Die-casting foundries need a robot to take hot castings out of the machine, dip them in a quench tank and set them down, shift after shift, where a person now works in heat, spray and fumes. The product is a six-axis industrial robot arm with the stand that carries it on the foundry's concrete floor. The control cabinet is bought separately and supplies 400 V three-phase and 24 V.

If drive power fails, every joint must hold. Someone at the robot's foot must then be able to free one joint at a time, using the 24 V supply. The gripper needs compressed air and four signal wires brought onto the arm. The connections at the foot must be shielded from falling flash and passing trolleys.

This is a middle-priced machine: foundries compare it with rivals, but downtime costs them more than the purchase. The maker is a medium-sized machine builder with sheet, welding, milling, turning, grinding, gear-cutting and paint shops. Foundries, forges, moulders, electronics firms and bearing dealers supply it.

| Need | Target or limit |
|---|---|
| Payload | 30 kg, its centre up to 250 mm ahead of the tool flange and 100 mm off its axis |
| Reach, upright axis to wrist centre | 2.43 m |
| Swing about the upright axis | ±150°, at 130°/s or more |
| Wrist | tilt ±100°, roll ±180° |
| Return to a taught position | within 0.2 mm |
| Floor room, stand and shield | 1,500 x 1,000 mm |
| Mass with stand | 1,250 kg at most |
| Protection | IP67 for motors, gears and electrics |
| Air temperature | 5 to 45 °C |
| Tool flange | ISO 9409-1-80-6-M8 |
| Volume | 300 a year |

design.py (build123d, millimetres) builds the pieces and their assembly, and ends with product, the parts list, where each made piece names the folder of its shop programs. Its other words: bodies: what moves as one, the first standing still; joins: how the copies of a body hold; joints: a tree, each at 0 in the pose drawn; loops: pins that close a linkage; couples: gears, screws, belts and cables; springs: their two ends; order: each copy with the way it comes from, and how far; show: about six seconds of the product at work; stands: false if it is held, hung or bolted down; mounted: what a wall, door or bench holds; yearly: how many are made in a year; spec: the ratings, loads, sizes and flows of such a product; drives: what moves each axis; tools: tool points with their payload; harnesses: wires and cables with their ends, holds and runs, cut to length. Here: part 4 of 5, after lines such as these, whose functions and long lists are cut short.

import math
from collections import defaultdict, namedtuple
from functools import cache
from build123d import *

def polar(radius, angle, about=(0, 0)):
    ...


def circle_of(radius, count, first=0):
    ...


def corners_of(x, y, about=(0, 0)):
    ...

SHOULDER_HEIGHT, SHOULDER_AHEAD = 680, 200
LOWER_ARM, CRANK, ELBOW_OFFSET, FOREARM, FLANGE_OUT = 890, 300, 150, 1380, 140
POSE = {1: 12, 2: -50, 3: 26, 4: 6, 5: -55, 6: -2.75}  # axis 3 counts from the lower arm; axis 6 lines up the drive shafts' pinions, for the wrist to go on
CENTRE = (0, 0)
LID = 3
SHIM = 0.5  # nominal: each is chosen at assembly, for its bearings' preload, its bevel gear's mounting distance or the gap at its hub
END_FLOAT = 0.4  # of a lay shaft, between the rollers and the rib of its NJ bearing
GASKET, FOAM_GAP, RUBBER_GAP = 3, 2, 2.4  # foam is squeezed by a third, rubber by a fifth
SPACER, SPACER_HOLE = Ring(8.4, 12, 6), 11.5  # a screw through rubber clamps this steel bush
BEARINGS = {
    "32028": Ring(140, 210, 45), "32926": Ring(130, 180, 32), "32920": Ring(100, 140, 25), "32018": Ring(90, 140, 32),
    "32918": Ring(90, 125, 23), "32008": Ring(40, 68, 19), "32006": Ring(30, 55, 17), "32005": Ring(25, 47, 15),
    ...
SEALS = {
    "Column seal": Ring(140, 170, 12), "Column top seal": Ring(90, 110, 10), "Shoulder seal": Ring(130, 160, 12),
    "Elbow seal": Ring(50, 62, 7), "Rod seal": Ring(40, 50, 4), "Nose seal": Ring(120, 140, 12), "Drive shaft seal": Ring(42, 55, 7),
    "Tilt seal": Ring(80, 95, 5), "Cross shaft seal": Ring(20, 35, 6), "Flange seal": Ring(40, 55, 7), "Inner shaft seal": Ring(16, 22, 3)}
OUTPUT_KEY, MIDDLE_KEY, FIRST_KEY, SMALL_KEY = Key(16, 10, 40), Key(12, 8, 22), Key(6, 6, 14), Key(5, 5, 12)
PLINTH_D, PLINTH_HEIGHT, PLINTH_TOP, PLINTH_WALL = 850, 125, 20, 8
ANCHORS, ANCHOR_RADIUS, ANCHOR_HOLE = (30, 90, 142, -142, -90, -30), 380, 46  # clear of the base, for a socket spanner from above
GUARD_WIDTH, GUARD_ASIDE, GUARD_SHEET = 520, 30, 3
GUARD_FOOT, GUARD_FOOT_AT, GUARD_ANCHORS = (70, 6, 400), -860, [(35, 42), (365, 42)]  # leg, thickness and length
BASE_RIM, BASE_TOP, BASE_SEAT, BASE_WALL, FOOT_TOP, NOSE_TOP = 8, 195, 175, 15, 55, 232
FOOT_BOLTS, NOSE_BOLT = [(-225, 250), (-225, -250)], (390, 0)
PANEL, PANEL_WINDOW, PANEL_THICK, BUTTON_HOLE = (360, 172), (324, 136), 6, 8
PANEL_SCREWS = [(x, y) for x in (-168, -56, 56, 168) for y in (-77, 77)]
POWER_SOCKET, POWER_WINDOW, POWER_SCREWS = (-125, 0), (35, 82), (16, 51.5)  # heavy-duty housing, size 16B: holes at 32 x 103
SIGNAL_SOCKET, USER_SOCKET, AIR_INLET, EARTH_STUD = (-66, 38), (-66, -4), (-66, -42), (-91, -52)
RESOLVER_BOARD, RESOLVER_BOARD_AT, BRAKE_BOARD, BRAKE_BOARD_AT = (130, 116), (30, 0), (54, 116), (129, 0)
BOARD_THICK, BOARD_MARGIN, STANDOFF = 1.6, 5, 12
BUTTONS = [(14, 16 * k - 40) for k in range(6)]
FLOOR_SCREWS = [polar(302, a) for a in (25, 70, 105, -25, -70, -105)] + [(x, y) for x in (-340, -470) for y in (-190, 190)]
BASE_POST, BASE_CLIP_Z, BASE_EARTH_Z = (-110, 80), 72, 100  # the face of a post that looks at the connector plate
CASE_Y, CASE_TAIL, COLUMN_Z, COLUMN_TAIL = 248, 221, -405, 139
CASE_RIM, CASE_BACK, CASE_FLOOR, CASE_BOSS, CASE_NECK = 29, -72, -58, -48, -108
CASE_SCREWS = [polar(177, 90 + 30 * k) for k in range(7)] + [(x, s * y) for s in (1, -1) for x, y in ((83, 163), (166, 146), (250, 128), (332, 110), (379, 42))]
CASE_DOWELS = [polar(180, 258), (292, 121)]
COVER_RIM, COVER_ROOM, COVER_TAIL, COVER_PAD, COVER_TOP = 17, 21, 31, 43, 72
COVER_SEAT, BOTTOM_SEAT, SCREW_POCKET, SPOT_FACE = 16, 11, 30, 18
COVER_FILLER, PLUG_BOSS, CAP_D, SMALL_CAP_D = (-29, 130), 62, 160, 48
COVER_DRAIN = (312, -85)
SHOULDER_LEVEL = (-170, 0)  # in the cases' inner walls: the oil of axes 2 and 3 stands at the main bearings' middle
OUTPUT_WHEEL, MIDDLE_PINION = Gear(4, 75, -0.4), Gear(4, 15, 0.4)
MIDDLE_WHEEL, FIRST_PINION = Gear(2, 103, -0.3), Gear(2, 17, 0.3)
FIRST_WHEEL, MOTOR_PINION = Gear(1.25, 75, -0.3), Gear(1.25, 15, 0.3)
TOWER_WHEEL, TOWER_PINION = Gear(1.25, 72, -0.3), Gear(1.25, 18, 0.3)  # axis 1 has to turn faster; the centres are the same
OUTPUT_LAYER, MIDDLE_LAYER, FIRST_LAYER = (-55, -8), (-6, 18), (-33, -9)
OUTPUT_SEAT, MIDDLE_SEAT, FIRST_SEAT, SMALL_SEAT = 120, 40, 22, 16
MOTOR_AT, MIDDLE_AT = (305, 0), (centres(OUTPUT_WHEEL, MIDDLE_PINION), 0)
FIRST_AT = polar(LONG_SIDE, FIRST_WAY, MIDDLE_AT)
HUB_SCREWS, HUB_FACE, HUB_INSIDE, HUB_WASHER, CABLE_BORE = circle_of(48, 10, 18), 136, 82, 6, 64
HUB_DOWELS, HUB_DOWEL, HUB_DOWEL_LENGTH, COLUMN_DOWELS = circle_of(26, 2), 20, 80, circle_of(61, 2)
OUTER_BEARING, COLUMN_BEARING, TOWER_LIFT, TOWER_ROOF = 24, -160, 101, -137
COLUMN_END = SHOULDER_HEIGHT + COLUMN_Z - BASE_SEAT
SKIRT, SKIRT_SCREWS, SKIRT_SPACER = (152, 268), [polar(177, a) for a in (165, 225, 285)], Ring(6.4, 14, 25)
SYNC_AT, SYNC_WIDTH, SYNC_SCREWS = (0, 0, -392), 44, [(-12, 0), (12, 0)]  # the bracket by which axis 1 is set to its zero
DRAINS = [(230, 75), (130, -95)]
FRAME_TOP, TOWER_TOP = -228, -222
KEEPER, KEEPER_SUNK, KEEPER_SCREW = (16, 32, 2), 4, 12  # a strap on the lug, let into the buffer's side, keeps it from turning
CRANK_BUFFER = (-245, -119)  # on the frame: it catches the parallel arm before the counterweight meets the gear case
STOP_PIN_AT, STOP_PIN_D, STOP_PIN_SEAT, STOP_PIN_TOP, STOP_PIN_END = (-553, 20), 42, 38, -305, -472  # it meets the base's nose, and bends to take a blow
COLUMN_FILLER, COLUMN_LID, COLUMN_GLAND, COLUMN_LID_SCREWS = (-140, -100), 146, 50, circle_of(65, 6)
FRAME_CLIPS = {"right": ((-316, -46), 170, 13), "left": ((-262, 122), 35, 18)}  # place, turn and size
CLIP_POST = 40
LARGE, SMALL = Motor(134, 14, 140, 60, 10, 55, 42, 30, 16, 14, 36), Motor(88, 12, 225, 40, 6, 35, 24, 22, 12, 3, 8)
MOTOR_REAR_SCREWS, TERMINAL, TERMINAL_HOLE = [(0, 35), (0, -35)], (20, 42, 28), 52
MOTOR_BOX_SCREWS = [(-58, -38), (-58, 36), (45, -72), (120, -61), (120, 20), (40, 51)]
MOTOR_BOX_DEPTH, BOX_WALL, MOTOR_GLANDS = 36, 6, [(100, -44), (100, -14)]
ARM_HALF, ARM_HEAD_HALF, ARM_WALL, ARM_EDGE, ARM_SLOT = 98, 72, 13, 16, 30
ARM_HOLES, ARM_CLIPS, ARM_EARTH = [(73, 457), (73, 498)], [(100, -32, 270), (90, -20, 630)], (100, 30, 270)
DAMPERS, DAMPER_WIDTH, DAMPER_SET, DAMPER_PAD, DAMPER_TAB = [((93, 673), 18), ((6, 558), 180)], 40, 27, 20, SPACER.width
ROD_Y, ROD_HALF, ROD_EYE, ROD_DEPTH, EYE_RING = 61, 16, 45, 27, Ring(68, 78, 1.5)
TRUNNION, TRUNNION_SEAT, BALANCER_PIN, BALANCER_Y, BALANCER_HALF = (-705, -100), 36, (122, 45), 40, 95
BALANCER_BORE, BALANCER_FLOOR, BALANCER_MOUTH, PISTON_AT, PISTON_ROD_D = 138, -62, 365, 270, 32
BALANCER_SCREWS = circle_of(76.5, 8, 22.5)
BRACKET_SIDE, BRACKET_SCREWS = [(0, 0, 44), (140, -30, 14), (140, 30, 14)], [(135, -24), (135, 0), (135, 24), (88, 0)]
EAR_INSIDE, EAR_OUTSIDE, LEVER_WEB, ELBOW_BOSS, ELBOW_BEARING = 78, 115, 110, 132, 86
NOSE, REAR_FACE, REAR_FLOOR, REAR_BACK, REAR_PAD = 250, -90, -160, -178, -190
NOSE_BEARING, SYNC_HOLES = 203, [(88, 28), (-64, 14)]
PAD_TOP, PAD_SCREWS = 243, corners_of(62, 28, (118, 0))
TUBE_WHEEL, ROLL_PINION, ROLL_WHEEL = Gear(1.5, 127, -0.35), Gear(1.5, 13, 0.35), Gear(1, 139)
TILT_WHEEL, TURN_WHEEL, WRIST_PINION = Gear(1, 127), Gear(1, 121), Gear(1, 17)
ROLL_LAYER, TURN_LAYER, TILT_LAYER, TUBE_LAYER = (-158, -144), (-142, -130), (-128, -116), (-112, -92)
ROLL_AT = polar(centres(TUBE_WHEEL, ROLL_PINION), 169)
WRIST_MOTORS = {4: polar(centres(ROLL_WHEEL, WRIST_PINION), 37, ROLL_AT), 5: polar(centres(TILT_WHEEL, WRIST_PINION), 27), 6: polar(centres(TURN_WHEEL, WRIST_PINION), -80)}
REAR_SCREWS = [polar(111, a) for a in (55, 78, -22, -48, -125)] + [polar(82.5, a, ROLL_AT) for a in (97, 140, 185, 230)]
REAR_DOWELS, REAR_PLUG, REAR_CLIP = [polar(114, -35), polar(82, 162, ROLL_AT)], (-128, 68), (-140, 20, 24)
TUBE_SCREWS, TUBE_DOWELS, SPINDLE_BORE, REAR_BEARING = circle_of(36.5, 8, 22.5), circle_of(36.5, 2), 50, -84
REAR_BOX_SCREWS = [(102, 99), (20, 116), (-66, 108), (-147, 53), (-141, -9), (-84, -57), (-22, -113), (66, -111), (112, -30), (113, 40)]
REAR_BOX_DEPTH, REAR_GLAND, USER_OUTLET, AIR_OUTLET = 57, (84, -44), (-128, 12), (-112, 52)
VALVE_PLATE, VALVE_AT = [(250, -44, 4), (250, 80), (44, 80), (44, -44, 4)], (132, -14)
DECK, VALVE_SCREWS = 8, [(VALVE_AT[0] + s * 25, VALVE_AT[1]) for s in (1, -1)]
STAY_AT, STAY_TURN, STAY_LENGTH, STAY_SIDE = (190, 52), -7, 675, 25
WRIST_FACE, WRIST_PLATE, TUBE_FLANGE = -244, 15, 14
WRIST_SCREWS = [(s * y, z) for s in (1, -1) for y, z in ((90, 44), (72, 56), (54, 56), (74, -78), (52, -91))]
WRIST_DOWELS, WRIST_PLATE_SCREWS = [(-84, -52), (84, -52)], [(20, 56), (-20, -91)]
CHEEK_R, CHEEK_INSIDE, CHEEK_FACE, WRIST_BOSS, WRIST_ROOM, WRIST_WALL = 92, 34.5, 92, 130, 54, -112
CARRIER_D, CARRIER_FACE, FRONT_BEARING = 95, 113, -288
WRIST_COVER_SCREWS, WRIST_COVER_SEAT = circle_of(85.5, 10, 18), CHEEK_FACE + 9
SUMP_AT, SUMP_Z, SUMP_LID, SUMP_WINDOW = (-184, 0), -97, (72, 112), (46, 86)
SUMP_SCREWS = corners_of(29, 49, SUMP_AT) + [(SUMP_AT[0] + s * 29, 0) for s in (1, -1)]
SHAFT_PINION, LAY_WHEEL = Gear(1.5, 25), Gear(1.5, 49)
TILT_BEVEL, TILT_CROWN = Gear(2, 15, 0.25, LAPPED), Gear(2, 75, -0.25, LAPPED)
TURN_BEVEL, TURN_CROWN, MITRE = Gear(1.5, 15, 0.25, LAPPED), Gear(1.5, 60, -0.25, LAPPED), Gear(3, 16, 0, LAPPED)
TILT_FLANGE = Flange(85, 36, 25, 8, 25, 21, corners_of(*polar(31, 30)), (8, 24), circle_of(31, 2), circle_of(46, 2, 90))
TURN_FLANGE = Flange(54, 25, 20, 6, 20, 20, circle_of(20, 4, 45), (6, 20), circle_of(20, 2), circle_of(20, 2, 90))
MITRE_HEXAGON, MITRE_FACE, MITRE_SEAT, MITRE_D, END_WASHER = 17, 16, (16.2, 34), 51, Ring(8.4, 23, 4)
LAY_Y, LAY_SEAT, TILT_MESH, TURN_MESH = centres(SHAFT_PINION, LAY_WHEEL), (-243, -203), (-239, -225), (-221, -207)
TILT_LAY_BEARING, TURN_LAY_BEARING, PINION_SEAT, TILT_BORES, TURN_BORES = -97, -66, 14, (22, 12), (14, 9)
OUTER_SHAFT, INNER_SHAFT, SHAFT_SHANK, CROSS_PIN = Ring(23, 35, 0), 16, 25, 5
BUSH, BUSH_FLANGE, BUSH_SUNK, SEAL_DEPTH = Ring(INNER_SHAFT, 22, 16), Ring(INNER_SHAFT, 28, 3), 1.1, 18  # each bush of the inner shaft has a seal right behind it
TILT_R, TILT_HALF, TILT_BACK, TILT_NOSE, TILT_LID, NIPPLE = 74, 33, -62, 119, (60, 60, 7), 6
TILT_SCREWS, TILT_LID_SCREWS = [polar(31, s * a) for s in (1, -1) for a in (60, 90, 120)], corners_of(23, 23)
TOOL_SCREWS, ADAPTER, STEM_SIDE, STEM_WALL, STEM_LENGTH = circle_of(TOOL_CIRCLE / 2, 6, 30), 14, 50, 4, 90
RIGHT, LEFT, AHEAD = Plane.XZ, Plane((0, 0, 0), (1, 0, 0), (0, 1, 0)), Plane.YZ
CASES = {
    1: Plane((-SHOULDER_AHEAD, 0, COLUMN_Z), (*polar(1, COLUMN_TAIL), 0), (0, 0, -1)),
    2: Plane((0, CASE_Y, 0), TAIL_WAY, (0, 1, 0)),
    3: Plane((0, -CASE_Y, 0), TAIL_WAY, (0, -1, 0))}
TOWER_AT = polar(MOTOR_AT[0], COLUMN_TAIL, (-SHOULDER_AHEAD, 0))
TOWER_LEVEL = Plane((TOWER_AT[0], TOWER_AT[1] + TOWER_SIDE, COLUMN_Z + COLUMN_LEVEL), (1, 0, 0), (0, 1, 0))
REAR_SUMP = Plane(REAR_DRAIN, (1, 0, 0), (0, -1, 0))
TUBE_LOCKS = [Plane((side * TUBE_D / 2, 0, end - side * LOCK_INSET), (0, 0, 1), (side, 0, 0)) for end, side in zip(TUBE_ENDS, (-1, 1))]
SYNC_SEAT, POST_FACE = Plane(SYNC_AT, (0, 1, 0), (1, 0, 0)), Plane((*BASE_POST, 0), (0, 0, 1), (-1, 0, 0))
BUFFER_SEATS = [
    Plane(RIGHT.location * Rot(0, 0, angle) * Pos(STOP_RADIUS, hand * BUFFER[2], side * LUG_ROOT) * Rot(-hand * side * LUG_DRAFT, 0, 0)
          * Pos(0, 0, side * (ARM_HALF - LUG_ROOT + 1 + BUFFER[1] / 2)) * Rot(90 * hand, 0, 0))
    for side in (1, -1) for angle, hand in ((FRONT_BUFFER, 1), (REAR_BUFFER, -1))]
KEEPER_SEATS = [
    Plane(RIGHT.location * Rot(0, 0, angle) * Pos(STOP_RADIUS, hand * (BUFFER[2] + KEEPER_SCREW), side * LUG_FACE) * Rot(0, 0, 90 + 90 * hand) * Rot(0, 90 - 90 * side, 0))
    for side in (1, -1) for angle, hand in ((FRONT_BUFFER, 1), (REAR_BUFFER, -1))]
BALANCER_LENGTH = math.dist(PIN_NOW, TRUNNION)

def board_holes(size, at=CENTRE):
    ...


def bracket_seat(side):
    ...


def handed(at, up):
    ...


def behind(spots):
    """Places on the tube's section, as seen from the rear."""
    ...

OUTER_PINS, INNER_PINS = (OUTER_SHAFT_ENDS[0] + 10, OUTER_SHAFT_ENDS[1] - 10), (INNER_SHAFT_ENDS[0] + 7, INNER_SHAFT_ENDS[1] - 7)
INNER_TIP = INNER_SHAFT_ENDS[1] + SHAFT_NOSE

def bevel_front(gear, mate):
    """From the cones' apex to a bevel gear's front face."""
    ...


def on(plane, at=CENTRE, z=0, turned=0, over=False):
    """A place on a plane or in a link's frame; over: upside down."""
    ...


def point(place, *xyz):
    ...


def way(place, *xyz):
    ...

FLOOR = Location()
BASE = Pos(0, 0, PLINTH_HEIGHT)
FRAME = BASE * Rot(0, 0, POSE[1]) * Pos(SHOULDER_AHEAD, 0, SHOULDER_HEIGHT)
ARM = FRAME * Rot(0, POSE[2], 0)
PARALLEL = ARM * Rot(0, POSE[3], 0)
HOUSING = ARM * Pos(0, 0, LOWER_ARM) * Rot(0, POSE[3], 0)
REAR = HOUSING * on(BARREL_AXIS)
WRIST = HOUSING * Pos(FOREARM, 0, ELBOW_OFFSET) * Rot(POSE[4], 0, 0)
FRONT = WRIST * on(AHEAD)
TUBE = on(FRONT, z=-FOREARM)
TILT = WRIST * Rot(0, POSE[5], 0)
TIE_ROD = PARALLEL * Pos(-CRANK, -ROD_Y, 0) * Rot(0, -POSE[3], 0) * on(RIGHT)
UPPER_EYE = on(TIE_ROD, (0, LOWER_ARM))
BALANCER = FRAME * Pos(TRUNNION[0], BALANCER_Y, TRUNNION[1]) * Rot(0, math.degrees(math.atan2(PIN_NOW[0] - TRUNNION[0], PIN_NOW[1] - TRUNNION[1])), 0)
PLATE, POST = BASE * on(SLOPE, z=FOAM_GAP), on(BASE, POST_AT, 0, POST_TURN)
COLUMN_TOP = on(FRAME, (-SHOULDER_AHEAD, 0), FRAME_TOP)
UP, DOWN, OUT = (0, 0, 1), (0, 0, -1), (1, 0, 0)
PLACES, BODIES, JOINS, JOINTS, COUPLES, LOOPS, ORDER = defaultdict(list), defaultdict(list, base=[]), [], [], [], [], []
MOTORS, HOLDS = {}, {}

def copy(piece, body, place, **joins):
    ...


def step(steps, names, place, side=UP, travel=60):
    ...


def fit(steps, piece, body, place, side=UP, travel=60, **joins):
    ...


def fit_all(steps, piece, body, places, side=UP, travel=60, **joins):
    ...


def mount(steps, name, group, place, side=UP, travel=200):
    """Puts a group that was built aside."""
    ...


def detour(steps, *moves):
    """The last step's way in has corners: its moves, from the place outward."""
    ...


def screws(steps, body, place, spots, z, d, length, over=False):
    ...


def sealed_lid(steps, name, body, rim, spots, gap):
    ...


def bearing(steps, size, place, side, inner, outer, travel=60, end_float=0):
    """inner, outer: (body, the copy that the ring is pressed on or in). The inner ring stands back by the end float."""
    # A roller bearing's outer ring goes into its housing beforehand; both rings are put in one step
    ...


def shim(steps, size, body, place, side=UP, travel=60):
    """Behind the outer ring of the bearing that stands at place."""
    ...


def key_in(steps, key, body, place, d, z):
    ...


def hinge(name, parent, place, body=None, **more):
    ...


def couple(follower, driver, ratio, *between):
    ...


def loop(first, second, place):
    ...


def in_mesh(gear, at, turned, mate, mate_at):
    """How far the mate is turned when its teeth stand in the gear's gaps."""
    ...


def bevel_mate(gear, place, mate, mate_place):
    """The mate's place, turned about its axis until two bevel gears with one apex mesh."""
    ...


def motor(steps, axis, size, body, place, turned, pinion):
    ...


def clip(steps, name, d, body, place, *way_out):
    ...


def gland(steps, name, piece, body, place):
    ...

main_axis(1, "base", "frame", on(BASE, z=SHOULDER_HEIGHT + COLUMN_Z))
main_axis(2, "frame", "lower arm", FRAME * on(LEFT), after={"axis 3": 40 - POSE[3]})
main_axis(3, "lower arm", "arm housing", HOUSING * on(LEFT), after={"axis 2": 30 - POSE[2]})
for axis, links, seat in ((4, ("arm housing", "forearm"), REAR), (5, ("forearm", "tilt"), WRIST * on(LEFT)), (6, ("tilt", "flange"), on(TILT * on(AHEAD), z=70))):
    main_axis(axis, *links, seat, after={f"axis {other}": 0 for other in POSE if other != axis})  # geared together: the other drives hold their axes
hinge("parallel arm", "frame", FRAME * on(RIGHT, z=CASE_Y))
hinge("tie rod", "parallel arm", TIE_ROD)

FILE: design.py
def gear_train(steps, axis, body, shaft_place, driver, sense):
    """Three spur stages in one of the frame's cases. sense: how the output wheel turns in its case for a degree of the driver."""
    case, frame, column = FRAME * on(CASES[axis]), ("frame", "Frame-1"), axis == 1
    lid, up = {1: ("Bottom cover", 0), 2: ("Left gear cover", 1), 3: ("Gear cover", -1)}[axis]
    cover = ("frame", f"{lid}-1")
    middle, first, lift = f"middle shaft {axis}", f"first shaft {axis}", TOWER_LIFT * column
    mark = Vector(way(shaft_place, *OUT))
    output_turn = math.degrees(math.atan2(mark.dot(Vector(way(case, 0, 1, 0))), mark.dot(Vector(way(case, *OUT)))))
    middle_turn = in_mesh(OUTPUT_WHEEL, CENTRE, output_turn, MIDDLE_PINION, MIDDLE_AT)
    first_turn = in_mesh(MIDDLE_WHEEL, MIDDLE_AT, middle_turn, FIRST_PINION, FIRST_AT)
    wheel, mate = (TOWER_WHEEL, TOWER_PINION) if column else (FIRST_WHEEL, MOTOR_PINION)
    motor_turn = in_mesh(wheel, FIRST_AT, first_turn, mate, MOTOR_AT)

    group, place = [], on(case, FIRST_AT, 0, first_turn)
    first_shaft = fit(group, "Tower shaft" if column else "First shaft", first, place)
    key_in(group, FIRST_KEY, first, place, FIRST_SEAT, sum(FIRST_LAYER) / 2 - lift)
    first_wheel = fit(group, "Tower wheel" if column else "First wheel", first, on(place, z=-lift), DOWN, press=first_shaft)
    bearing(group, "NJ203", on(place, z=(TOWER_ROOF if column else CASE_BOSS) - 12), DOWN, (first, first_shaft), frame)
    mount(steps, first, group, case, UP, 220)
    hinge(first, "frame", place)

    group = []
    shaft = fit(group, "Column shaft" if column else "Shoulder shaft", body, shaft_place)
    key_in(group, OUTPUT_KEY, body, shaft_place, OUTPUT_SEAT, sum(OUTPUT_LAYER) / 2)
    output_wheel = fit(group, "Output wheel", body, shaft_place, DOWN if column else UP, 190, press=shaft)
    if column:
        bearing(group, "32018", on(case, z=COLUMN_BEARING), DOWN, (body, shaft), frame)
        bearing(group, "32028", on(case, z=OUTER_BEARING), UP, (body, shaft), cover, 90)
    else:
        bearing(group, "32926", on(case, z=CASE_FLOOR - 32), DOWN, (body, shaft), frame)
        bearing(group, "32018", on(case, z=OUTER_BEARING), UP, (body, shaft), cover)
        fit(steps, "Shoulder seal", "frame", on(case, z=CASE_NECK + 15, over=True), DOWN, 120, press="Frame-1")
    outer_bearing = group.pop()
    bearing(steps, "32006", on(case, MIDDLE_AT, CASE_FLOOR - 17), UP, (middle, f"Middle shaft-{axis}"), frame, 90)
    mount(steps, f"output shaft {axis}", group, case, UP, 220)

    group, place = [], on(case, MIDDLE_AT, 0, middle_turn)
    middle_shaft = fit(group, "Middle shaft", middle, place)
    key_in(group, MIDDLE_KEY, middle, place, MIDDLE_SEAT, sum(MIDDLE_LAYER) / 2)
    middle_wheel = fit(group, "Middle wheel", middle, place, press=middle_shaft)
    bearing(group, "32006", on(place, z=COVER_ROOM), UP, (middle, middle_shaft), cover)
    mount(steps, middle, group, case, UP, 180)
    hinge(middle, "frame", place)
    steps.append(outer_bearing)
    bearing(steps, "NJ203", on(case, FIRST_AT, COVER_ROOM), UP, (first, first_shaft), cover, end_float=END_FLOAT)
    shim(steps, "32006", "frame", on(case, MIDDLE_AT, COVER_ROOM))
    shim(steps, "32028" if column else "32018", "frame", on(case, z=OUTER_BEARING))

    fit_all(steps, "Dowel 8x24", "frame", [on(case, at, -11) for at in CASE_DOWELS], press="Frame-1")
    fit(steps, lid, "frame", case, UP, 120)
    screws(steps, "frame", case, CASE_SCREWS, *((BOTTOM_SEAT, 10, 25) if column else (COVER_SEAT, 10, 30)))
    if column:
        fit(steps, "Column seal", "frame", on(case, z=COLUMN_END - 25), press=cover[1])
        fit(steps, "Column top seal", "frame", on(case, z=COLUMN_Z - FRAME_TOP + 11, over=True), press="Frame-1")
        fit_all(steps, "Oil plug", "frame", [on(case, at, COVER_TAIL - 1) for at in DRAINS])
        fit(steps, "Socket plug", "frame", FRAME * on(TOWER_LEVEL), UP, 20)  # it is out while the case is filled, and lets the tower's air go
        fit(steps, "Breather plug", "frame", on(FRAME, COLUMN_FILLER, FRAME_TOP))
        seat = on(FRAME, TOWER_AT, TOWER_TOP, 180)
    else:
        fit(steps, "Gear cap", "frame", on(case, z=COVER_TOP - 8), press=cover[1])
        fit(steps, "Small cap", "frame", on(case, MIDDLE_AT, COVER_PAD - 1), press=cover[1])
        fit(steps, "Socket plug", "frame", on(case, handed(COVER_DRAIN, up), COVER_TAIL))
        fit(steps, "Socket plug", "frame", FRAME * on(RIGHT, SHOULDER_LEVEL, -up * (CASE_Y + CASE_BACK), over=up < 0), UP, 20)
        fit(steps, "Breather plug", "frame", on(case, handed(COVER_FILLER, up), PLUG_BOSS))
        seat = on(case, MOTOR_AT, COVER_PAD)
    pinion = motor(steps, axis, LARGE, "frame", seat, COLUMN_TAIL - 180 - motor_turn if column else motor_turn, "Tower pinion" if column else "Motor pinion")
    couple(middle, driver, -sense * OUTPUT_WHEEL.teeth / MIDDLE_PINION.teeth, middle_shaft, output_wheel)
    couple(first, middle, -MIDDLE_WHEEL.teeth / FIRST_PINION.teeth, first_shaft, middle_wheel)
    couple(f"rotor {axis}", first, (1 if column else -1) * wheel.teeth / mate.teeth, pinion, first_wheel)

    box = on(seat, z=LARGE.length)
    fit(steps, "Motor box", "frame", box)
    screws(steps, "frame", box, MOTOR_REAR_SCREWS, BOX_WALL, 5, 16)


def gearbox_unit(main):
    steps = []
    fit(steps, "Frame", "frame", FRAME)
    gear_train(steps, 1, "base", on(BASE, z=SHOULDER_HEIGHT + COLUMN_Z, over=True), "axis 1", 1)
    gear_train(steps, 2, "lower arm", ARM * on(CASES[2]), "axis 2", 1)
    gear_train(steps, 3, "parallel arm", PARALLEL * on(CASES[3]), "parallel arm", 1)
    fit(steps, "Stop pin", "frame", on(FRAME, STOP_PIN_AT), DOWN, 90)
    fit(steps, "Stop washer", "frame", on(FRAME, STOP_PIN_AT, FRAME_TOP - 2))
    screws(steps, "frame", FRAME, [STOP_PIN_AT], FRAME_TOP + 2, 8, 16)
    buffer = on(FRAME, CRANK_BUFFER, FRAME_TOP, 90)
    fit(steps, "Shoulder buffer", "frame", buffer)
    rubber_screw(steps, buffer, "frame")
    fit_all(steps, "Clip post", "frame", [on(FRAME, at, FRAME_TOP) for at, *_ in FRAME_CLIPS.values()])
    fit(steps, "Column gasket", "frame", COLUMN_TOP)
    fit(steps, "Column lid", "frame", on(COLUMN_TOP, z=FOAM_GAP))
    screws(steps, "frame", COLUMN_TOP, COLUMN_LID_SCREWS, FOAM_GAP + PANEL_THICK, 5, 16)
    skirt = FRAME * on(CASES[1], z=COVER_TAIL - 1 + SKIRT_SPACER.width)
    fit_all(steps, "Skirt spacer", "frame", [on(skirt, at, -SKIRT_SPACER.width) for at in SKIRT_SCREWS])
    fit(steps, "Skirt plate", "frame", skirt)
    screws(steps, "frame", skirt, SKIRT_SCREWS, 5, 6, 40)
    fit(steps, "Sync bracket", "frame", FRAME * on(SYNC_SEAT))
    screws(steps, "frame", FRAME * on(SYNC_SEAT), SYNC_SCREWS, LID, 6, 10)
    fit_all(steps, "Dowel 8x24", "base", [on(BASE, at, BASE_SEAT - 13) for at in COLUMN_DOWELS], DOWN, press="Column shaft-1")
    fit(steps, "Column shim", "base", on(BASE, z=BASE_SEAT - SHIM), DOWN)
    fit(steps, "Base", "base", BASE, DOWN, 100)
    hub = BASE_SEAT - (HUB_FACE - HUB_INSIDE)
    fit(steps, "Hub washer", "base", on(BASE, z=hub, over=True), UP, 140)
    screws(steps, "base", BASE, HUB_SCREWS, hub - HUB_WASHER, 16, 80, True)
    fit(steps, "Cable bush", "base", on(BASE, z=hub - HUB_WASHER), DOWN, 140, press="Base-1")
    fit(steps, "Base floor", "base", on(BASE, z=BASE_RIM - 2), DOWN)
    screws(steps, "base", BASE, FLOOR_SCREWS, BASE_RIM - 2, 5, 10, True)

    plinth = []
    ring = fit(plinth, "Plinth ring", "base", FLOOR)
    fit_all(plinth, "Plinth lug", "base", [on(FLOOR, turned=a) for a in ANCHORS], UP, 120, weld=ring)
    top = fit(plinth, "Plinth top", "base", on(BASE, z=-PLINTH_TOP), weld=ring)  # MAG fillet welds
    fit(plinth, "Plinth post", "base", POST, weld=top)
    mount(main, "plinth", plinth, FLOOR)
    fit_all(main, "Blanking plug", "base", [on(BASE, polar(ANCHOR_RADIUS, a)) for a in ANCHORS], press=top)
    mount(main, "gearbox unit", steps, FLOOR, UP, 300)
    fit_all(main, "Stud M20", "base", [on(BASE, at, FOOT_TOP + 55) for at in FOOT_BOLTS], UP, 90)
    fit_all(main, "Washer M20", "base", [on(BASE, at, FOOT_TOP) for at in FOOT_BOLTS])
    fit_all(main, "Nut M20", "base", [on(BASE, at, FOOT_TOP + 3) for at in FOOT_BOLTS])
    screws(main, "base", BASE, [NOSE_BOLT], FOOT_TOP, 20, 80)


def balancer():
    inner, steps, piston = [], [], on(BALANCER, z=PISTON_AT)
    piston_rod = fit(inner, "Piston rod", "piston", piston)
    fit(inner, "Piston", "piston", piston, DOWN, press=piston_rod)
    housing = fit(steps, "Balancer housing", "balancer", BALANCER)
    for number, side, hand in ((1, LEFT, 1), (2, RIGHT, -1)):
        pin = fit(steps, "Trunnion pin", "balancer", BALANCER * on(side), press=housing)
        fit(steps, "Thrust washer", "balancer", BALANCER * on(side, z=BALANCER_HALF - 1))
        bearing(steps, "NA4907", BALANCER * on(side, z=BALANCER_HALF + 2), UP, ("balancer", pin), ("frame", f"Balancer bracket-{number}"))
        fit(steps, "Balancer bracket", "frame", FRAME * on(bracket_seat(hand)))
    fit(steps, "Balancer spring", "balancer", on(BALANCER, z=BALANCER_FLOOR), UP, 440)
    mount(steps, "piston", inner, BALANCER, UP, 120)
    lid = fit(steps, "Balancer cap", "balancer", on(BALANCER, z=BALANCER_MOUTH), UP, 400)
    fit(steps, "Guide bush", "balancer", on(BALANCER, z=BALANCER_MOUTH - 4), UP, 400, press=lid)
    screws(steps, "balancer", BALANCER, BALANCER_SCREWS, BALANCER_MOUTH + 6, 6, 20)
    eye = fit(steps, "Rod end", "piston", on(BALANCER, z=BALANCER_LENGTH))
    fit(steps, "Eye bush", "piston", on(BALANCER, z=BALANCER_LENGTH) * on(LEFT, z=-10), press=eye)
    hinge("balancer", "frame", BALANCER * on(LEFT))
    JOINTS.append({"name": "piston", "type": "slide", "on": "balancer", "moves": "piston", "at": point(piston), "axis": way(piston)})
    loop("piston", "lower arm", on(BALANCER, z=BALANCER_LENGTH) * on(LEFT))
    return steps


def rod_pin(steps, eye, body, link):
    pin = fit(steps, "Rod pin", body, eye, UP, 130, press=link)
    fit(steps, "Circlip 30", body, on(eye, z=-9, over=True), UP, 10, snap=pin)
    fit(steps, "Rod cap", "tie rod", on(eye, z=-9.5, over=True), UP, 10, press="Tie rod-1")


def parallel_arm():
    steps, group = [], []
    bar = fit(group, "Tie rod", "tie rod", TIE_ROD)
    for number, (eye, body) in enumerate(((TIE_ROD, "parallel arm"), (UPPER_EYE, "arm housing")), 1):
        bearing(group, "22206", on(eye, z=-9), DOWN, (body, f"Rod pin-{number}"), ("tie rod", bar))
        fit(group, "Rod seal", "tie rod", on(eye, z=ROD_HALF - 4), press=bar)
    crank = fit(steps, "Parallel arm", "parallel arm", PARALLEL)
    mount(steps, "tie rod", group, TIE_ROD, DOWN, 60)
    rod_pin(steps, TIE_ROD, "parallel arm", crank)
    return steps


def rubber_screw(steps, seat, body="lower arm"):
    fit(steps, "Spacer bush", body, seat)
    fit(steps, "Washer M8", body, on(seat, z=SPACER.width))
    fit(steps, "Low screw", body, on(seat, z=SPACER.width + 1.6), UP, 25)  # a buffer gives half its height before the head is met


def lower_arm(main):
    steps = []
    arm = fit(steps, "Lower arm", "lower arm", ARM)
    bearing(steps, "61828", ARM * on(RIGHT, z=HUB_INSIDE), UP, ("parallel arm", "Parallel arm-1"), ("lower arm", arm))
    mount(steps, "balancer", balancer(), BALANCER, DOWN, 400)
    fit(steps, "Balancer pin", "lower arm", ARM * on(RIGHT, BALANCER_PIN, over=True), UP, 140, press=arm)
    for (x, z), angle in DAMPERS:
        place = ARM * Pos(x, 0, z) * Rot(0, -angle, 0)
        fit(steps, "Elbow damper", "lower arm", place, OUT)
        for side in (LEFT, RIGHT):
            rubber_screw(steps, place * on(side, z=ARM_HALF))
    for seat in BUFFER_SEATS:
        fit(steps, "Shoulder buffer", "lower arm", ARM * on(seat))
        rubber_screw(steps, ARM * on(seat))
    for seat in KEEPER_SEATS:
        fit(steps, "Buffer keeper", "lower arm", ARM * on(seat))
        screws(steps, "lower arm", ARM * on(seat), [CENTRE], KEEPER[2], 6, 10)
    mount(steps, "parallel arm", parallel_arm(), PARALLEL, (0, -1, 0))
    mount(main, "lower arm", steps, FRAME, UP, 600)
    for axis, body, link in ((2, "lower arm", ARM), (3, "parallel arm", PARALLEL)):
        hub = on(link * on(CASES[axis]), z=HUB_INSIDE - CASE_Y, over=True)
        fit(main, "Shoulder shim", body, on(hub, z=HUB_INSIDE - HUB_FACE))  # slid into the gap that let the arms in
        detour(main, way(FRAME, 400, 0, 0))
        fit_all(main, "Hub dowel", body, [on(hub, at, -HUB_DOWEL_LENGTH) for at in HUB_DOWELS], press=f"Shoulder shaft-{axis - 1}")
        detour(main, way(hub, 0, 0, 150 if axis == 2 else 100), way(FRAME, 400, 0, 0))
        fit(main, "Hub washer", body, hub)
        detour(main, way(hub, 0, 0, 110 if axis == 2 else 50), way(FRAME, 400, 0, 0))
        screws(main, body, hub, HUB_SCREWS, HUB_WASHER, 16, 80)  # class 12.9, 260 N m
        detour(main, way(hub, 0, 0, 118 if axis == 2 else 112), way(FRAME, 400, 0, 0))
    for side in (1, -1):
        screws(main, "frame", FRAME * on(bracket_seat(side)), BRACKET_SCREWS, 20, 12, 40)


def forearm_tube(steps):
    tube, housing = [], ("arm housing", "Arm housing-1")
    spindle = fit(tube, "Tube spindle", "forearm", TUBE)
    fit(tube, "Nose ring", "forearm", TUBE, UP, 140, press=spindle)
    pipe = fit(tube, "Forearm tube", "forearm", TUBE, UP, 120, press=spindle)  # its ends are warmed to 220 C; the finished pieces line up on their ground seats
    flange = fit(tube, "Tube flange", "forearm", FRONT, UP, 80, press=pipe)
    for lock in TUBE_LOCKS:
        fit(tube, "Set screw", "forearm", TUBE * on(lock), UP, 20)
    fit(tube, "Nose seal", "arm housing", on(REAR, z=NOSE - 13), DOWN, 350, press=housing[1])
    bearing(tube, "32920", on(REAR, z=NOSE_BEARING), DOWN, ("forearm", spindle), housing, 330)
    mount(steps, "tube", tube, REAR, UP, 360)
    shim(steps, "32918", "arm housing", on(REAR, z=REAR_FACE), DOWN)
    bearing(steps, "32918", on(REAR, z=REAR_FACE), DOWN, ("forearm", spindle), housing)
    fit_all(steps, "Dowel 6x20", "forearm", [on(TUBE, at, REAR_FACE - 10) for at in TUBE_DOWELS], DOWN, press=spindle)
    return spindle, flange


def upper_arm(main, wrist_turns):
    steps = []
    housing = fit(steps, "Arm housing", "arm housing", HOUSING)
    spindle, flange = forearm_tube(steps)

    # The drive shafts turn in the tube, their wheels mesh in the housing, and pins join the two: so axis 4 adds to axes 5 and 6.
    outer, inner = (on(TUBE, turned=turned) for turned in wrist_turns)
    front, group, lip = [], [], SEALS["Inner shaft seal"].width
    pinion = fit(front, "Tilt pinion", "shaft 5", on(outer, z=FOREARM))
    fit(front, "Bearing NA4907 inner", "shaft 5", on(FRONT, z=FRONT_BEARING), DOWN, press=pinion)  # it floats in its rollers
    fit(front, "Inner shaft seal", "shaft 5", on(FRONT, z=TILT_MESH[1] - SEAL_DEPTH + lip, over=True), DOWN, press=pinion)
    fit(front, "Flanged bush", "shaft 5", on(FRONT, z=TILT_MESH[1] - BUSH_SUNK), press=pinion)
    tilt_wheel = fit(group, "Tilt wheel", "wheel 5", outer)
    fit(group, "Inner shaft seal", "wheel 5", on(outer, z=TILT_LAYER[0] + SEAL_DEPTH - lip), DOWN, press=tilt_wheel)
    fit(group, "Flanged bush", "wheel 5", on(outer, z=TILT_LAYER[0] + BUSH_SUNK, over=True), press=tilt_wheel)
    sealed = []
    tube_wheel = fit(sealed, "Tube wheel", "forearm", TUBE)
    fit(sealed, "Drive shaft seal", "forearm", on(TUBE, z=TUBE_LAYER[0] + 10), DOWN, press=tube_wheel)
    mount(group, "tube wheel", sealed, TUBE, UP, 90)
    bearing(group, "61907", on(outer, z=REAR_BEARING), UP, ("wheel 5", tilt_wheel), ("forearm", spindle), 90)
    fit(group, "Circlip 35", "wheel 5", on(outer, z=REAR_BEARING + BEARINGS["61907"].width), snap=tilt_wheel)
    shaft = fit(group, "Outer drive shaft", "shaft 5", outer)
    JOINS.append([pinion, shaft, "press"])
    mount(group, "tilt pinion", front, outer, UP, 60)
    for z in OUTER_PINS:
        for turned in (0, 180):
            fit(group, "Dowel 5x8", "shaft 5", on(outer, turned=turned) * on(AHEAD, (0, z), 9.2), press=shaft)
    mount(steps, "outer drive shaft", group, REAR, DOWN, 1300)
    screws(steps, "forearm", TUBE, TUBE_SCREWS, TUBE_LAYER[0] + 10, 8, 25, True)
    fit(steps, "Bearing NA4907 outer", "forearm", on(FRONT, z=FRONT_BEARING), UP, 80, press=flange)
    fit(steps, "Drive shaft seal", "forearm", on(FRONT, z=WRIST_FACE - WRIST_PLATE - 1, over=True), DOWN, press=flange)
    group = []
    shaft = fit(group, "Inner drive shaft", "shaft 6", inner)
    fit(group, "Shaft nose", "shaft 6", on(inner, z=INNER_TIP), press=shaft)
    turn_wheel = fit(group, "Turn wheel", "wheel 6", inner, DOWN)
    fit(group, "Dowel 5x26", "shaft 6", inner * on(AHEAD, (0, INNER_PINS[0]), -13), press=shaft)
    mount(steps, "inner drive shaft", group, REAR, DOWN, 1400)
    fit(steps, "Float washer", "shaft 6", on(FRONT, z=TURN_MESH[0] - 2))  # chosen for 0.2 to 0.5 of end float
    fit(steps, "Turn pinion", "shaft 6", on(inner, z=FOREARM))
    fit(steps, "Dowel 5x26", "shaft 6", inner * on(AHEAD, (0, INNER_PINS[1]), -13), press=shaft)
    for number, place, pin, z in ((5, outer, SHAFT_SHANK / 2, OUTER_PINS[0]), (6, inner, INNER_SHAFT / 2, INNER_PINS[0])):
        hinge(f"shaft {number}", "forearm", place)
        hinge(f"wheel {number}", "arm housing", on(place, z=z))
        loop(f"wheel {number}", f"shaft {number}", on(place, (pin, 0), z))  # the cross pins: wheel and shaft turn as one

    roll_turn = in_mesh(TUBE_WHEEL, CENTRE, POSE[4], ROLL_PINION, ROLL_AT)
    group, place = [], on(REAR, ROLL_AT, 0, roll_turn)
    shaft = fit(group, "Roll shaft", "roll shaft", place)
    key_in(group, SMALL_KEY, "roll shaft", place, SMALL_SEAT, sum(ROLL_LAYER) / 2 - 1)
    roll_wheel = fit(group, "Roll wheel", "roll shaft", place, DOWN, press=shaft)
    bearing(group, "6201", on(place, z=REAR_FLOOR - 10), DOWN, ("roll shaft", shaft), ("arm housing", "Rear cover-1"))
    early = [None]
    bearing(early, "NJ202", on(place, z=REAR_FACE), DOWN, ("roll shaft", shaft), ("arm housing", housing), end_float=END_FLOAT)
    steps.insert(1, early[1])
    mount(steps, "roll shaft", group, REAR, DOWN, 100)
    hinge("roll shaft", "arm housing", on(place, z=TILT_LAYER[0]))
    couple("roll shaft", "axis 4", -TUBE_WHEEL.teeth / ROLL_PINION.teeth, shaft, tube_wheel)
    fit_all(steps, "Dowel 6x20", "arm housing", [on(REAR, at, REAR_FACE - 9) for at in REAR_DOWELS], DOWN, press=housing)
    fit(steps, "Rear cover", "arm housing", REAR, DOWN, 100)
    screws(steps, "arm housing", REAR, REAR_SCREWS, REAR_BACK + 10, 8, 90, True)
    fit(steps, "Socket plug", "arm housing", REAR * on(REAR_SUMP), UP, 20)
    fit(steps, "Socket plug", "arm housing", on(REAR, REAR_PLUG, REAR_BACK, over=True))
    for axis, driver, wheel, gear, at, turned in ((4, "roll shaft", roll_wheel, ROLL_WHEEL, ROLL_AT, roll_turn),
                                                  (5, "wheel 5", tilt_wheel, TILT_WHEEL, CENTRE, wrist_turns[0] + POSE[4]),
                                                  (6, "wheel 6", turn_wheel, TURN_WHEEL, CENTRE, wrist_turns[1] + POSE[4])):
        turned = in_mesh(gear, at, turned, WRIST_PINION, WRIST_MOTORS[axis])
        facing = 180 * (axis > 4)
        pinion = motor(steps, axis, SMALL, "arm housing", on(REAR, WRIST_MOTORS[axis], REAR_PAD, facing, True), facing - turned, "Long pinion" if axis == 5 else "Short pinion")
        couple(f"rotor {axis}", driver, gear.teeth / WRIST_PINION.teeth, pinion, wheel)
    fit(steps, "Rear box", "arm housing", BOX)
    screws(steps, "arm housing", BOX, [(x + dx, y + dy) for x, y in behind(WRIST_MOTORS.values()) for dx, dy in MOTOR_REAR_SCREWS], BOX_WALL, 5, 16)
    fit(steps, "Round socket", "arm housing", on(BOX, *behind([USER_OUTLET]), over=True))
    fit(steps, "Air fitting", "arm housing", on(BOX, *behind([AIR_OUTLET]), over=True))

    mount(main, "upper arm", steps, HOUSING, UP, 250)
    for side in (LEFT, RIGHT):
        ear = HOUSING * on(side)
        stub = fit(main, "Stub shaft", "lower arm", ear, UP, 110)
        fit(main, "Elbow seal", "arm housing", on(ear, z=ELBOW_BEARING - 1, over=True), DOWN, press=housing)
        bearing(main, "32008", on(ear, z=ELBOW_BEARING), UP, ("lower arm", stub), ("arm housing", housing))
        fit(main, "Lock nut", "lower arm", on(ear, z=ELBOW_BEARING + 19))
        fit(main, "Elbow cap", "arm housing", on(ear, z=ELBOW_BOSS - 9), press=housing)


def crown_wheel(steps, name, gear, mate, flange, body, place):
    apex = on(place, z=LAY_Y)
    fit(steps, f"{name} crown shim", body, on(apex, z=bevel_front(gear, mate) - SHIM), UP, 80)
    fit(steps, f"{name} bevel wheel", body, apex, UP, 80)
    screws(steps, body, apex, flange.screws, flange.seat, flange.screw, flange.length)  # class 12.9


def crown_dowels(steps, flange, body, place, shaft):
    fit_all(steps, "Dowel {}x{}".format(*flange.dowel), body, [on(place, at, LAY_Y + flange.seat - flange.dowel[1]) for at in flange.dowels], press=shaft)

def wrist():
    """Builds the wrist as a unit; gives its steps, and how far the two drive shafts are turned.

    One shim sets each bevel gear: the crown shims the wheels, those of the 6001s the pinions, those of the 32005 and the 6004 the mitres.
    The shim at each shaft's other bearing then sets its preload. Cones go on warm, so no press force passes through a bearing."""
    head, nose, left, right = [], TILT * on(AHEAD), TILT * on(LEFT), TILT * on(RIGHT)
    spindle = on(nose, turned=POSE[6])
    body = fit(head, "Tilt body", "tilt", TILT)
    fit(head, "Shim 32006", "tilt", on(nose, z=92 - SHIM))
    bearing(head, "32006", on(nose, z=92), UP, ("flange", "Tool flange-1"), ("tilt", body))
    fit(head, "Flange seal", "tilt", on(nose, z=111), press=body)
    flange = fit(head, "Tool flange", "flange", spindle, UP, 120)
    shim(head, "32005", "tilt", on(nose, z=34), DOWN, 120)
    bearing(head, "32005", on(nose, z=34), DOWN, ("flange", flange), ("tilt", body), 120)
    driven = fit(head, "Mitre gear", "flange", spindle, DOWN, 110, press=flange)
    fit(head, "End washer", "flange", on(spindle, z=MITRE_FACE, over=True), UP, 90)
    fit(head, "Low screw", "flange", on(spindle, z=MITRE_FACE - END_WASHER.width, over=True), UP, 90)
    cross = bevel_mate(MITRE, spindle, MITRE, right)
    driving = fit(head, "Mitre gear", "mitre gear", cross)
    bearing(head, "61809", on(right, z=TILT_HALF - 7), UP, ("mitre gear", driving), ("tilt", body))
    sealed_lid(head, "Tilt", "tilt", on(nose, z=TILT_BACK, over=True), TILT_LID_SCREWS, RUBBER_GAP)  # packed with grease
    fit(head, "Grease nipple", "tilt", on(nose, z=TILT_BACK - RUBBER_GAP - LID, over=True), UP, 20, press="Tilt lid-1")
    hinge("mitre gear", "tilt", on(right, z=30))
    couple("mitre gear", "axis 6", -1, driving, driven)

    steps = []
    housing = ("forearm", fit(steps, "Wrist housing", "forearm", WRIST))
    fit(steps, "Tilt seal", "forearm", on(left, z=39.5, over=True), DOWN, 70, press=housing[1])
    fit(steps, "Cross shaft seal", "forearm", on(right, z=41, over=True), DOWN, 100, press=housing[1])
    bearing(steps, "61816", on(left, z=40), UP, ("tilt", "Tilt trunnion-1"), housing)
    mount(steps, "tilt", head, WRIST, OUT, 200)
    group = []
    cross_shaft = fit(group, "Cross shaft", "cross shaft", cross)
    bearing(group, "6004", on(right, z=42), DOWN, ("cross shaft", cross_shaft), housing)
    crown_dowels(group, TURN_FLANGE, "cross shaft", cross, cross_shaft)
    fit(steps, "Shim 6004", "forearm", on(right, z=42 - SHIM), UP, 100)
    mount(steps, "cross shaft", group, cross, UP, 130)
    fit(steps, "End washer", "cross shaft", on(cross, z=MITRE_FACE, over=True))
    detour(steps, way(TILT, 0, 3, 0), way(TILT, -5.5, 0, 0), way(TILT, 0, 130, 0))
    fit(steps, "Low screw", "cross shaft", on(cross, z=MITRE_FACE - END_WASHER.width, over=True), UP, 130)
    group = []
    trunnion = fit(group, "Tilt trunnion", "tilt", left)
    crown_dowels(group, TILT_FLANGE, "tilt", left, trunnion)
    mount(steps, "trunnion", group, left, UP, 80)
    screws(steps, "tilt", left, TILT_SCREWS, 43, 8, 20)
    hinge("cross shaft", "forearm", on(right, z=70))
    loop("cross shaft", "mitre gear", on(cross, (8, 0), 25))

    turns = []
    for number, name, side, pinion, crown, place, size, shoulder, (seat, _), driver in (
            (5, "Tilt", 1, TILT_BEVEL, TILT_CROWN, left, "NJ1005", TILT_LAY_BEARING, TILT_BORES, "axis 5"),
            (6, "Turn", -1, TURN_BEVEL, TURN_CROWN, cross, "6002", TURN_LAY_BEARING, TURN_BORES, "cross shaft")):
        lay, group, at = f"lay shaft {number}", [], (side * LAY_Y, 0)
        apex = bevel_mate(crown, on(place, z=LAY_Y), pinion, on(FRONT, at, over=True))
        place = on(apex, over=True)
        shaft = fit(group, f"{name} lay shaft", lay, place)
        bearing(group, size, on(place, z=shoulder - BEARINGS[size].width), UP, (lay, shaft), housing)
        key_in(group, SMALL_KEY, lay, place, seat, shoulder + PINION_SEAT / 2)
        bevel = fit(group, f"{name} bevel pinion", lay, apex, DOWN, press=shaft)
        key_in(group, SMALL_KEY, lay, place, SMALL_SEAT, sum(LAY_SEAT) / 2)
        wheel = fit(group, "Lay wheel", lay, place if side > 0 else on(place, z=sum(LAY_SEAT), over=True), (0, 0, -side), press=shaft)
        bearing(group, "6001", on(place, z=WRIST_FACE - 8), DOWN, (lay, shaft), ("forearm", "Wrist plate-1"))
        fit(steps, f"Shim {size}", "forearm", on(FRONT, at, shoulder), DOWN, 200)
        mount(steps, lay, group, FRONT, DOWN, 230)
        shim(steps, "6001", "forearm", on(FRONT, at, WRIST_FACE, over=True))
        hinge(lay, "forearm", on(place, z=-160))
        couple(lay, driver, crown.teeth / pinion.teeth, bevel, f"{name} bevel wheel-1")
        couple(f"shaft {number}", lay, -LAY_WHEEL.teeth / SHAFT_PINION.teeth, f"{name} pinion-1", wheel)
        mark = Vector(way(place, *OUT))
        turned = math.degrees(math.atan2(mark.dot(Vector(way(FRONT, 0, 1, 0))), mark.dot(Vector(way(FRONT, *OUT)))))
        meshes = [in_mesh(LAY_WHEEL, at, turned, SHAFT_PINION, CENTRE) + 360 * k / SHAFT_PINION.teeth for k in range(SHAFT_PINION.teeth)]
        turns.append(min(meshes, key=lambda angle: abs(math.remainder(angle, 360 / len(TUBE_SCREWS)))))  # the tilt wheel's holes stand over the tube wheel's screws
    crown_wheel(steps, "Tilt", TILT_CROWN, TILT_BEVEL, TILT_FLANGE, "tilt", left)
    bearing(steps, "32006", on(left, z=90), UP, ("tilt", trunnion), ("forearm", "Wrist cover-1"))
    shim(steps, "32006", "forearm", on(left, z=90))
    fit(steps, "Wrist cover", "forearm", WRIST * on(LEFT))
    screws(steps, "forearm", WRIST * on(LEFT), WRIST_COVER_SCREWS, WRIST_COVER_SEAT, 5, 20)
    crown_wheel(steps, "Turn", TURN_CROWN, TURN_BEVEL, TURN_FLANGE, "cross shaft", cross)
    bearing(steps, "32004", on(right, z=88), UP, ("cross shaft", cross_shaft), ("forearm", "Bearing carrier-1"))
    shim(steps, "32004", "forearm", on(right, z=88))
    fit(steps, "Bearing carrier", "forearm", on(right, z=CARRIER_FACE, over=True), DOWN, press=housing[1])
    fit(steps, "Circlip 95", "forearm", on(right, z=CARRIER_FACE), snap=housing[1])
    fit(steps, "Wrist cap", "forearm", on(right, z=WRIST_BOSS - 9), press=housing[1])
    fit_all(steps, "Dowel 8x40", "forearm", [on(FRONT, at, WRIST_FACE - 24) for at in WRIST_DOWELS], DOWN, press=housing[1])
    fit(steps, "Wrist plate", "forearm", on(FRONT, z=WRIST_FACE - WRIST_PLATE), DOWN)
    screws(steps, "forearm", FRONT, WRIST_PLATE_SCREWS, WRIST_FACE - WRIST_PLATE + 6, 5, 20, True)
    sealed_lid(steps, "Sump", "forearm", on(WRIST, z=SUMP_Z, over=True), SUMP_SCREWS, RUBBER_GAP)  # the oil's drain, and with axis 4 turned over its filler
    return steps, turns


def hand(main, wrist_steps):
    mount(main, "wrist", wrist_steps, FRONT, UP, 120)
    for side in (1, -1):
        screws(main, "forearm", FRONT, [at for at in WRIST_SCREWS if side * at[0] > 0], WRIST_FACE - WRIST_PLATE - TUBE_FLANGE, 8, 45, True)
        detour(main, way(FRONT, 0, 0, -50), way(FRONT, side * 200, 0, 0))
    tool, place = [], on(TILT * on(AHEAD), CENTRE, FLANGE_OUT, POSE[6])
    adapter = fit(tool, "Tool adapter", "flange", place)
    fit(tool, "Tool stem", "flange", on(place, z=ADAPTER), weld=adapter)
    mount(main, "tool", tool, place, UP, 40)
    screws(main, "flange", place, TOOL_SCREWS, ADAPTER - 8.5, 8, 20)


def arm_boss(at):
    return ARM * on(Plane(at, (0, 1, 0), (-1, 0, 0)))


def cable_holds(main):
    """Clips and split glands close round the laid harness: so it goes in and comes out with its plugs on, while the robot stands on its plinth."""
    clip(main, "base clip", 27, "base", BASE * on(POST_FACE, (BASE_CLIP_Z, 0), 0, 180), [-255, 0, 0], way(PLATE, 0, 0, 220))
    fit(main, "Earth screw", "base", BASE * on(POST_FACE, (BASE_EARTH_Z, 0)), UP, 20)
    fit(main, "Earth screw", "lower arm", arm_boss(ARM_EARTH), UP, 20)
    through_fork = [way(ARM, -50, 0, 0), way(ARM, -30, 0, -270), way(FRAME, 400, 0, 0)]
    detour(main, way(ARM, -12, 0, 0), way(ARM, 0, -50, 0), *through_fork)
    gland(main, "column gland", "Column gland", "frame", on(COLUMN_TOP, z=FOAM_GAP + PANEL_THICK))
    for side, (at, turned, size) in FRAME_CLIPS.items():
        clip(main, f"{side} clip", size, "frame", on(FRAME, at, FRAME_TOP + CLIP_POST, turned), *[way(FRAME, *move) for move in ((0, 20, 0), (60, 20, 0), (0, 0, 100), (0, 160, 0), (0, 0, 500)) if side == "right"])
    clip(main, "lower clip", 21, "lower arm", arm_boss(ARM_CLIPS[0]), *through_fork)
    clip(main, "upper clip", 21, "lower arm", arm_boss(ARM_CLIPS[1]))
    clip(main, "elbow clip", 21, "arm housing", on(HOUSING, REAR_CLIP[:2], REAR_CLIP[2], -90, True))
    for axis in (1, 2, 3):
        for kind, at in zip(("power", "signal"), MOTOR_GLANDS):
            gland(main, f"{kind} gland {axis}", f"{kind.capitalize()} gland", "frame", on(MOTORS[axis]["place"], at, LARGE.length, over=True))
    gland(main, "rear gland", "Harness gland", "arm housing", on(BOX, *behind([REAR_GLAND]), over=True))


def electrics_and_lids(main):
    plate, deck = on(HOUSING, z=PAD_TOP), []
    fit(deck, "Valve plate", "arm housing", plate)
    fit(deck, "Valve shield", "arm housing", plate * on(RIGHT, z=-VALVE_PLATE[1][1] - LID), DOWN, weld="Valve plate-1")  # MAG corner weld
    fit(deck, "Hose stay", "arm housing", on(plate, STAY_AT, DECK + STAY_SIDE / 2, STAY_TURN), weld="Valve plate-1")
    mount(main, "valve plate", deck, plate, UP, 60)
    screws(main, "arm housing", plate, PAD_SCREWS, DECK, 8, 20)
    fit(main, "Gripper valve", "arm housing", on(plate, VALVE_AT, DECK))  # its outlets go to the gripper
    screws(main, "arm housing", plate, VALVE_SCREWS, DECK + 22, 5, 30)

    panel = []
    lid = fit(panel, "Connector plate", "base", PLATE)
    fit(panel, "Earth stud", "base", on(PLATE, EARTH_STUD, over=True), weld=lid)
    for name, size, at, place in (("Resolver board", RESOLVER_BOARD, RESOLVER_BOARD_AT, on(PLATE, RESOLVER_BOARD_AT, PANEL_THICK - STANDOFF, over=True)),
                                  ("Brake board", BRAKE_BOARD, BRAKE_BOARD_AT, on(PLATE, BRAKE_BOARD_AT, PANEL_THICK - STANDOFF - BOARD_THICK))):
        fit_all(panel, "Standoff", "base", [on(PLATE, hole, PANEL_THICK, over=True) for hole in board_holes(size, at)], DOWN, press=lid)
        step(panel, [copy(name, "base", place)], PLATE, DOWN)
        screws(panel, "base", PLATE, board_holes(size, at), PANEL_THICK - STANDOFF - BOARD_THICK, 3, 8, True)
    fit_all(panel, "Button cap", "base", [on(PLATE, (BRAKE_BOARD_AT[0] + x, y), PANEL_THICK) for x, y in BUTTONS], press=lid)
    fit(panel, "Power socket", "base", on(PLATE, POWER_SOCKET, PANEL_THICK))
    screws(panel, "base", PLATE, corners_of(*POWER_SCREWS, POWER_SOCKET), PANEL_THICK + 4, 4, 10)
    fit_all(panel, "Round socket", "base", [on(PLATE, at, PANEL_THICK) for at in (SIGNAL_SOCKET, USER_SOCKET)])
    fit(panel, "Air fitting", "base", on(PLATE, AIR_INLET, PANEL_THICK))
    fit(main, "Plate gasket", "base", on(PLATE, z=-FOAM_GAP))
    mount(main, "connector plate", panel, PLATE, UP, 80)
    screws(main, "base", PLATE, PANEL_SCREWS, PANEL_THICK, 6, 16)
    for axis in (1, 2, 3):
        top = on(MOTORS[axis]["place"], z=LARGE.length + MOTOR_BOX_DEPTH)
        sealed_lid(main, "Motor", "frame", top, MOTOR_BOX_SCREWS, FOAM_GAP)
    sealed_lid(main, "Rear", "arm housing", on(BOX, z=REAR_BOX_DEPTH), behind(REAR_BOX_SCREWS), FOAM_GAP)

    guard, left = [], GUARD_ASIDE + GUARD_WIDTH / 2
    hood = fit(guard, "Guard hood", "base", Pos(0, left, 0))
    fit(guard, "Guard side", "base", on(RIGHT, z=-left - GUARD_SHEET), DOWN, weld=hood)  # MAG corner welds
    fit(guard, "Guard side", "base", on(RIGHT, z=GUARD_WIDTH - left), weld=hood)
    fit(guard, "Guard foot", "base", Pos(GUARD_FOOT_AT, left + GUARD_SHEET, 0), (0, 1, 0), weld="Guard side-1")
    fit(guard, "Guard foot", "base", Pos(GUARD_FOOT_AT + GUARD_FOOT[2], left - GUARD_WIDTH - GUARD_SHEET, 0) * Rot(0, 0, 180), (0, 1, 0), weld="Guard side-2")
    mount(main, "guard", guard, FLOOR, (-1, 0, 0), 300)


BOX = on(REAR, CENTRE, REAR_PAD - SMALL.length, 180, True)
MAIN = []
WRIST_STEPS, WRIST_TURNS = wrist()
gearbox_unit(MAIN)
lower_arm(MAIN)
upper_arm(MAIN, WRIST_TURNS)
rod_pin(MAIN, UPPER_EYE, "arm housing", "Arm housing-1")
hand(MAIN, WRIST_STEPS)
cable_holds(MAIN)
electrics_and_lids(MAIN)


# ======== Wiring. The controller stands in a cabinet of its own; its stop circuit takes away drive power and brake release.
# Power socket:  six drives, 400 V three-phase: 7.5 A to motors 1 to 3, 2 A to motors 4 to 6, from the column's gland on each in a screened 600 V cable with its earth and brake pair;
#                the screens are earthed here, and all round in the motors' glands. Earth wires bond the plate, the base and the lower arm; the motors' earths bond the rest;
#                24 V, 4 A and the brake release to the brake board, whose diodes, or a transistor at each of six buttons, feed the brakes (0.8 and 0.4 A).
# Signal socket: 24 V, 0.2 A, RS-422 and the thermistor loop to the resolver board, which converts the resolvers and counts their turns on its cell;
#                two cables of two twisted pairs from it to each motor's resolver and thermistor, their screens earthed through pins 9 and 10 at both ends.
# User socket:   24 V, 0.1 A through the arm to the gripper valve; the air hose runs beside it.
# Axis 1 twists only the 0.38 m that stand in the column, by up to 465 degrees a metre. So the motors' cores hang there loose, without jackets,
# and no cable there is over 3.8 across.
CORES = ["white", "brown", "green", "yellow", "grey", "pink", "blue", "red"]  # DIN 47100
LINK_NETS = ["+24V", "GND", "TX_P", "TX_N", "RX_P", "RX_N", "PTC0", "PTC6"]
MOTOR_WAYS = {  # cut length, and the way on the frame or in the rear box
    1: (565, [(-300, 156, -188), (-348, 174, -198), (-351, 275, -200), (-400, 320, -198), (-480, 330, -198), (-528, 275, -178)]), 4: (205, [(-35, -5, 42), (-15, 45, 30)]),
    2: (410, [(-324, 172, -236), (-325, 235, -285), (-296, 310, -292)]), 5: (205, [(-30, -22, 40), (-5, 15, 30)]),
    3: (425, [(-336, -105, -228), (-335, -190, -262), (-330, -310, -255)]), 6: (240, [(-20, -12, 40), (48, -25, 28)])}


def end(part, by, place, out=UP, row=OUT, **more):
    return {"on": part, "by": by, "at": point(place), "out": way(place, *out), "row": way(place, *row), **more}


def run(first, length, last, *points, cover=None):
    return {"via": [first, length, *points, last], **({"cover": cover} if cover else {})}


def solder_cups(number, place, count):
    back = on(place, z=-10, over=True)
    return end(f"Round socket-{number}", "solder", back, pins={str(k): point(back, *at, 0) for k, at in enumerate(circle_of(5, count), 1)})


def strip(body, place, along=UP):
    """Where jackets end, and their cores go on."""
    return {"by": "strip", "at": point(place), "along": way(place, *along), "body": body}
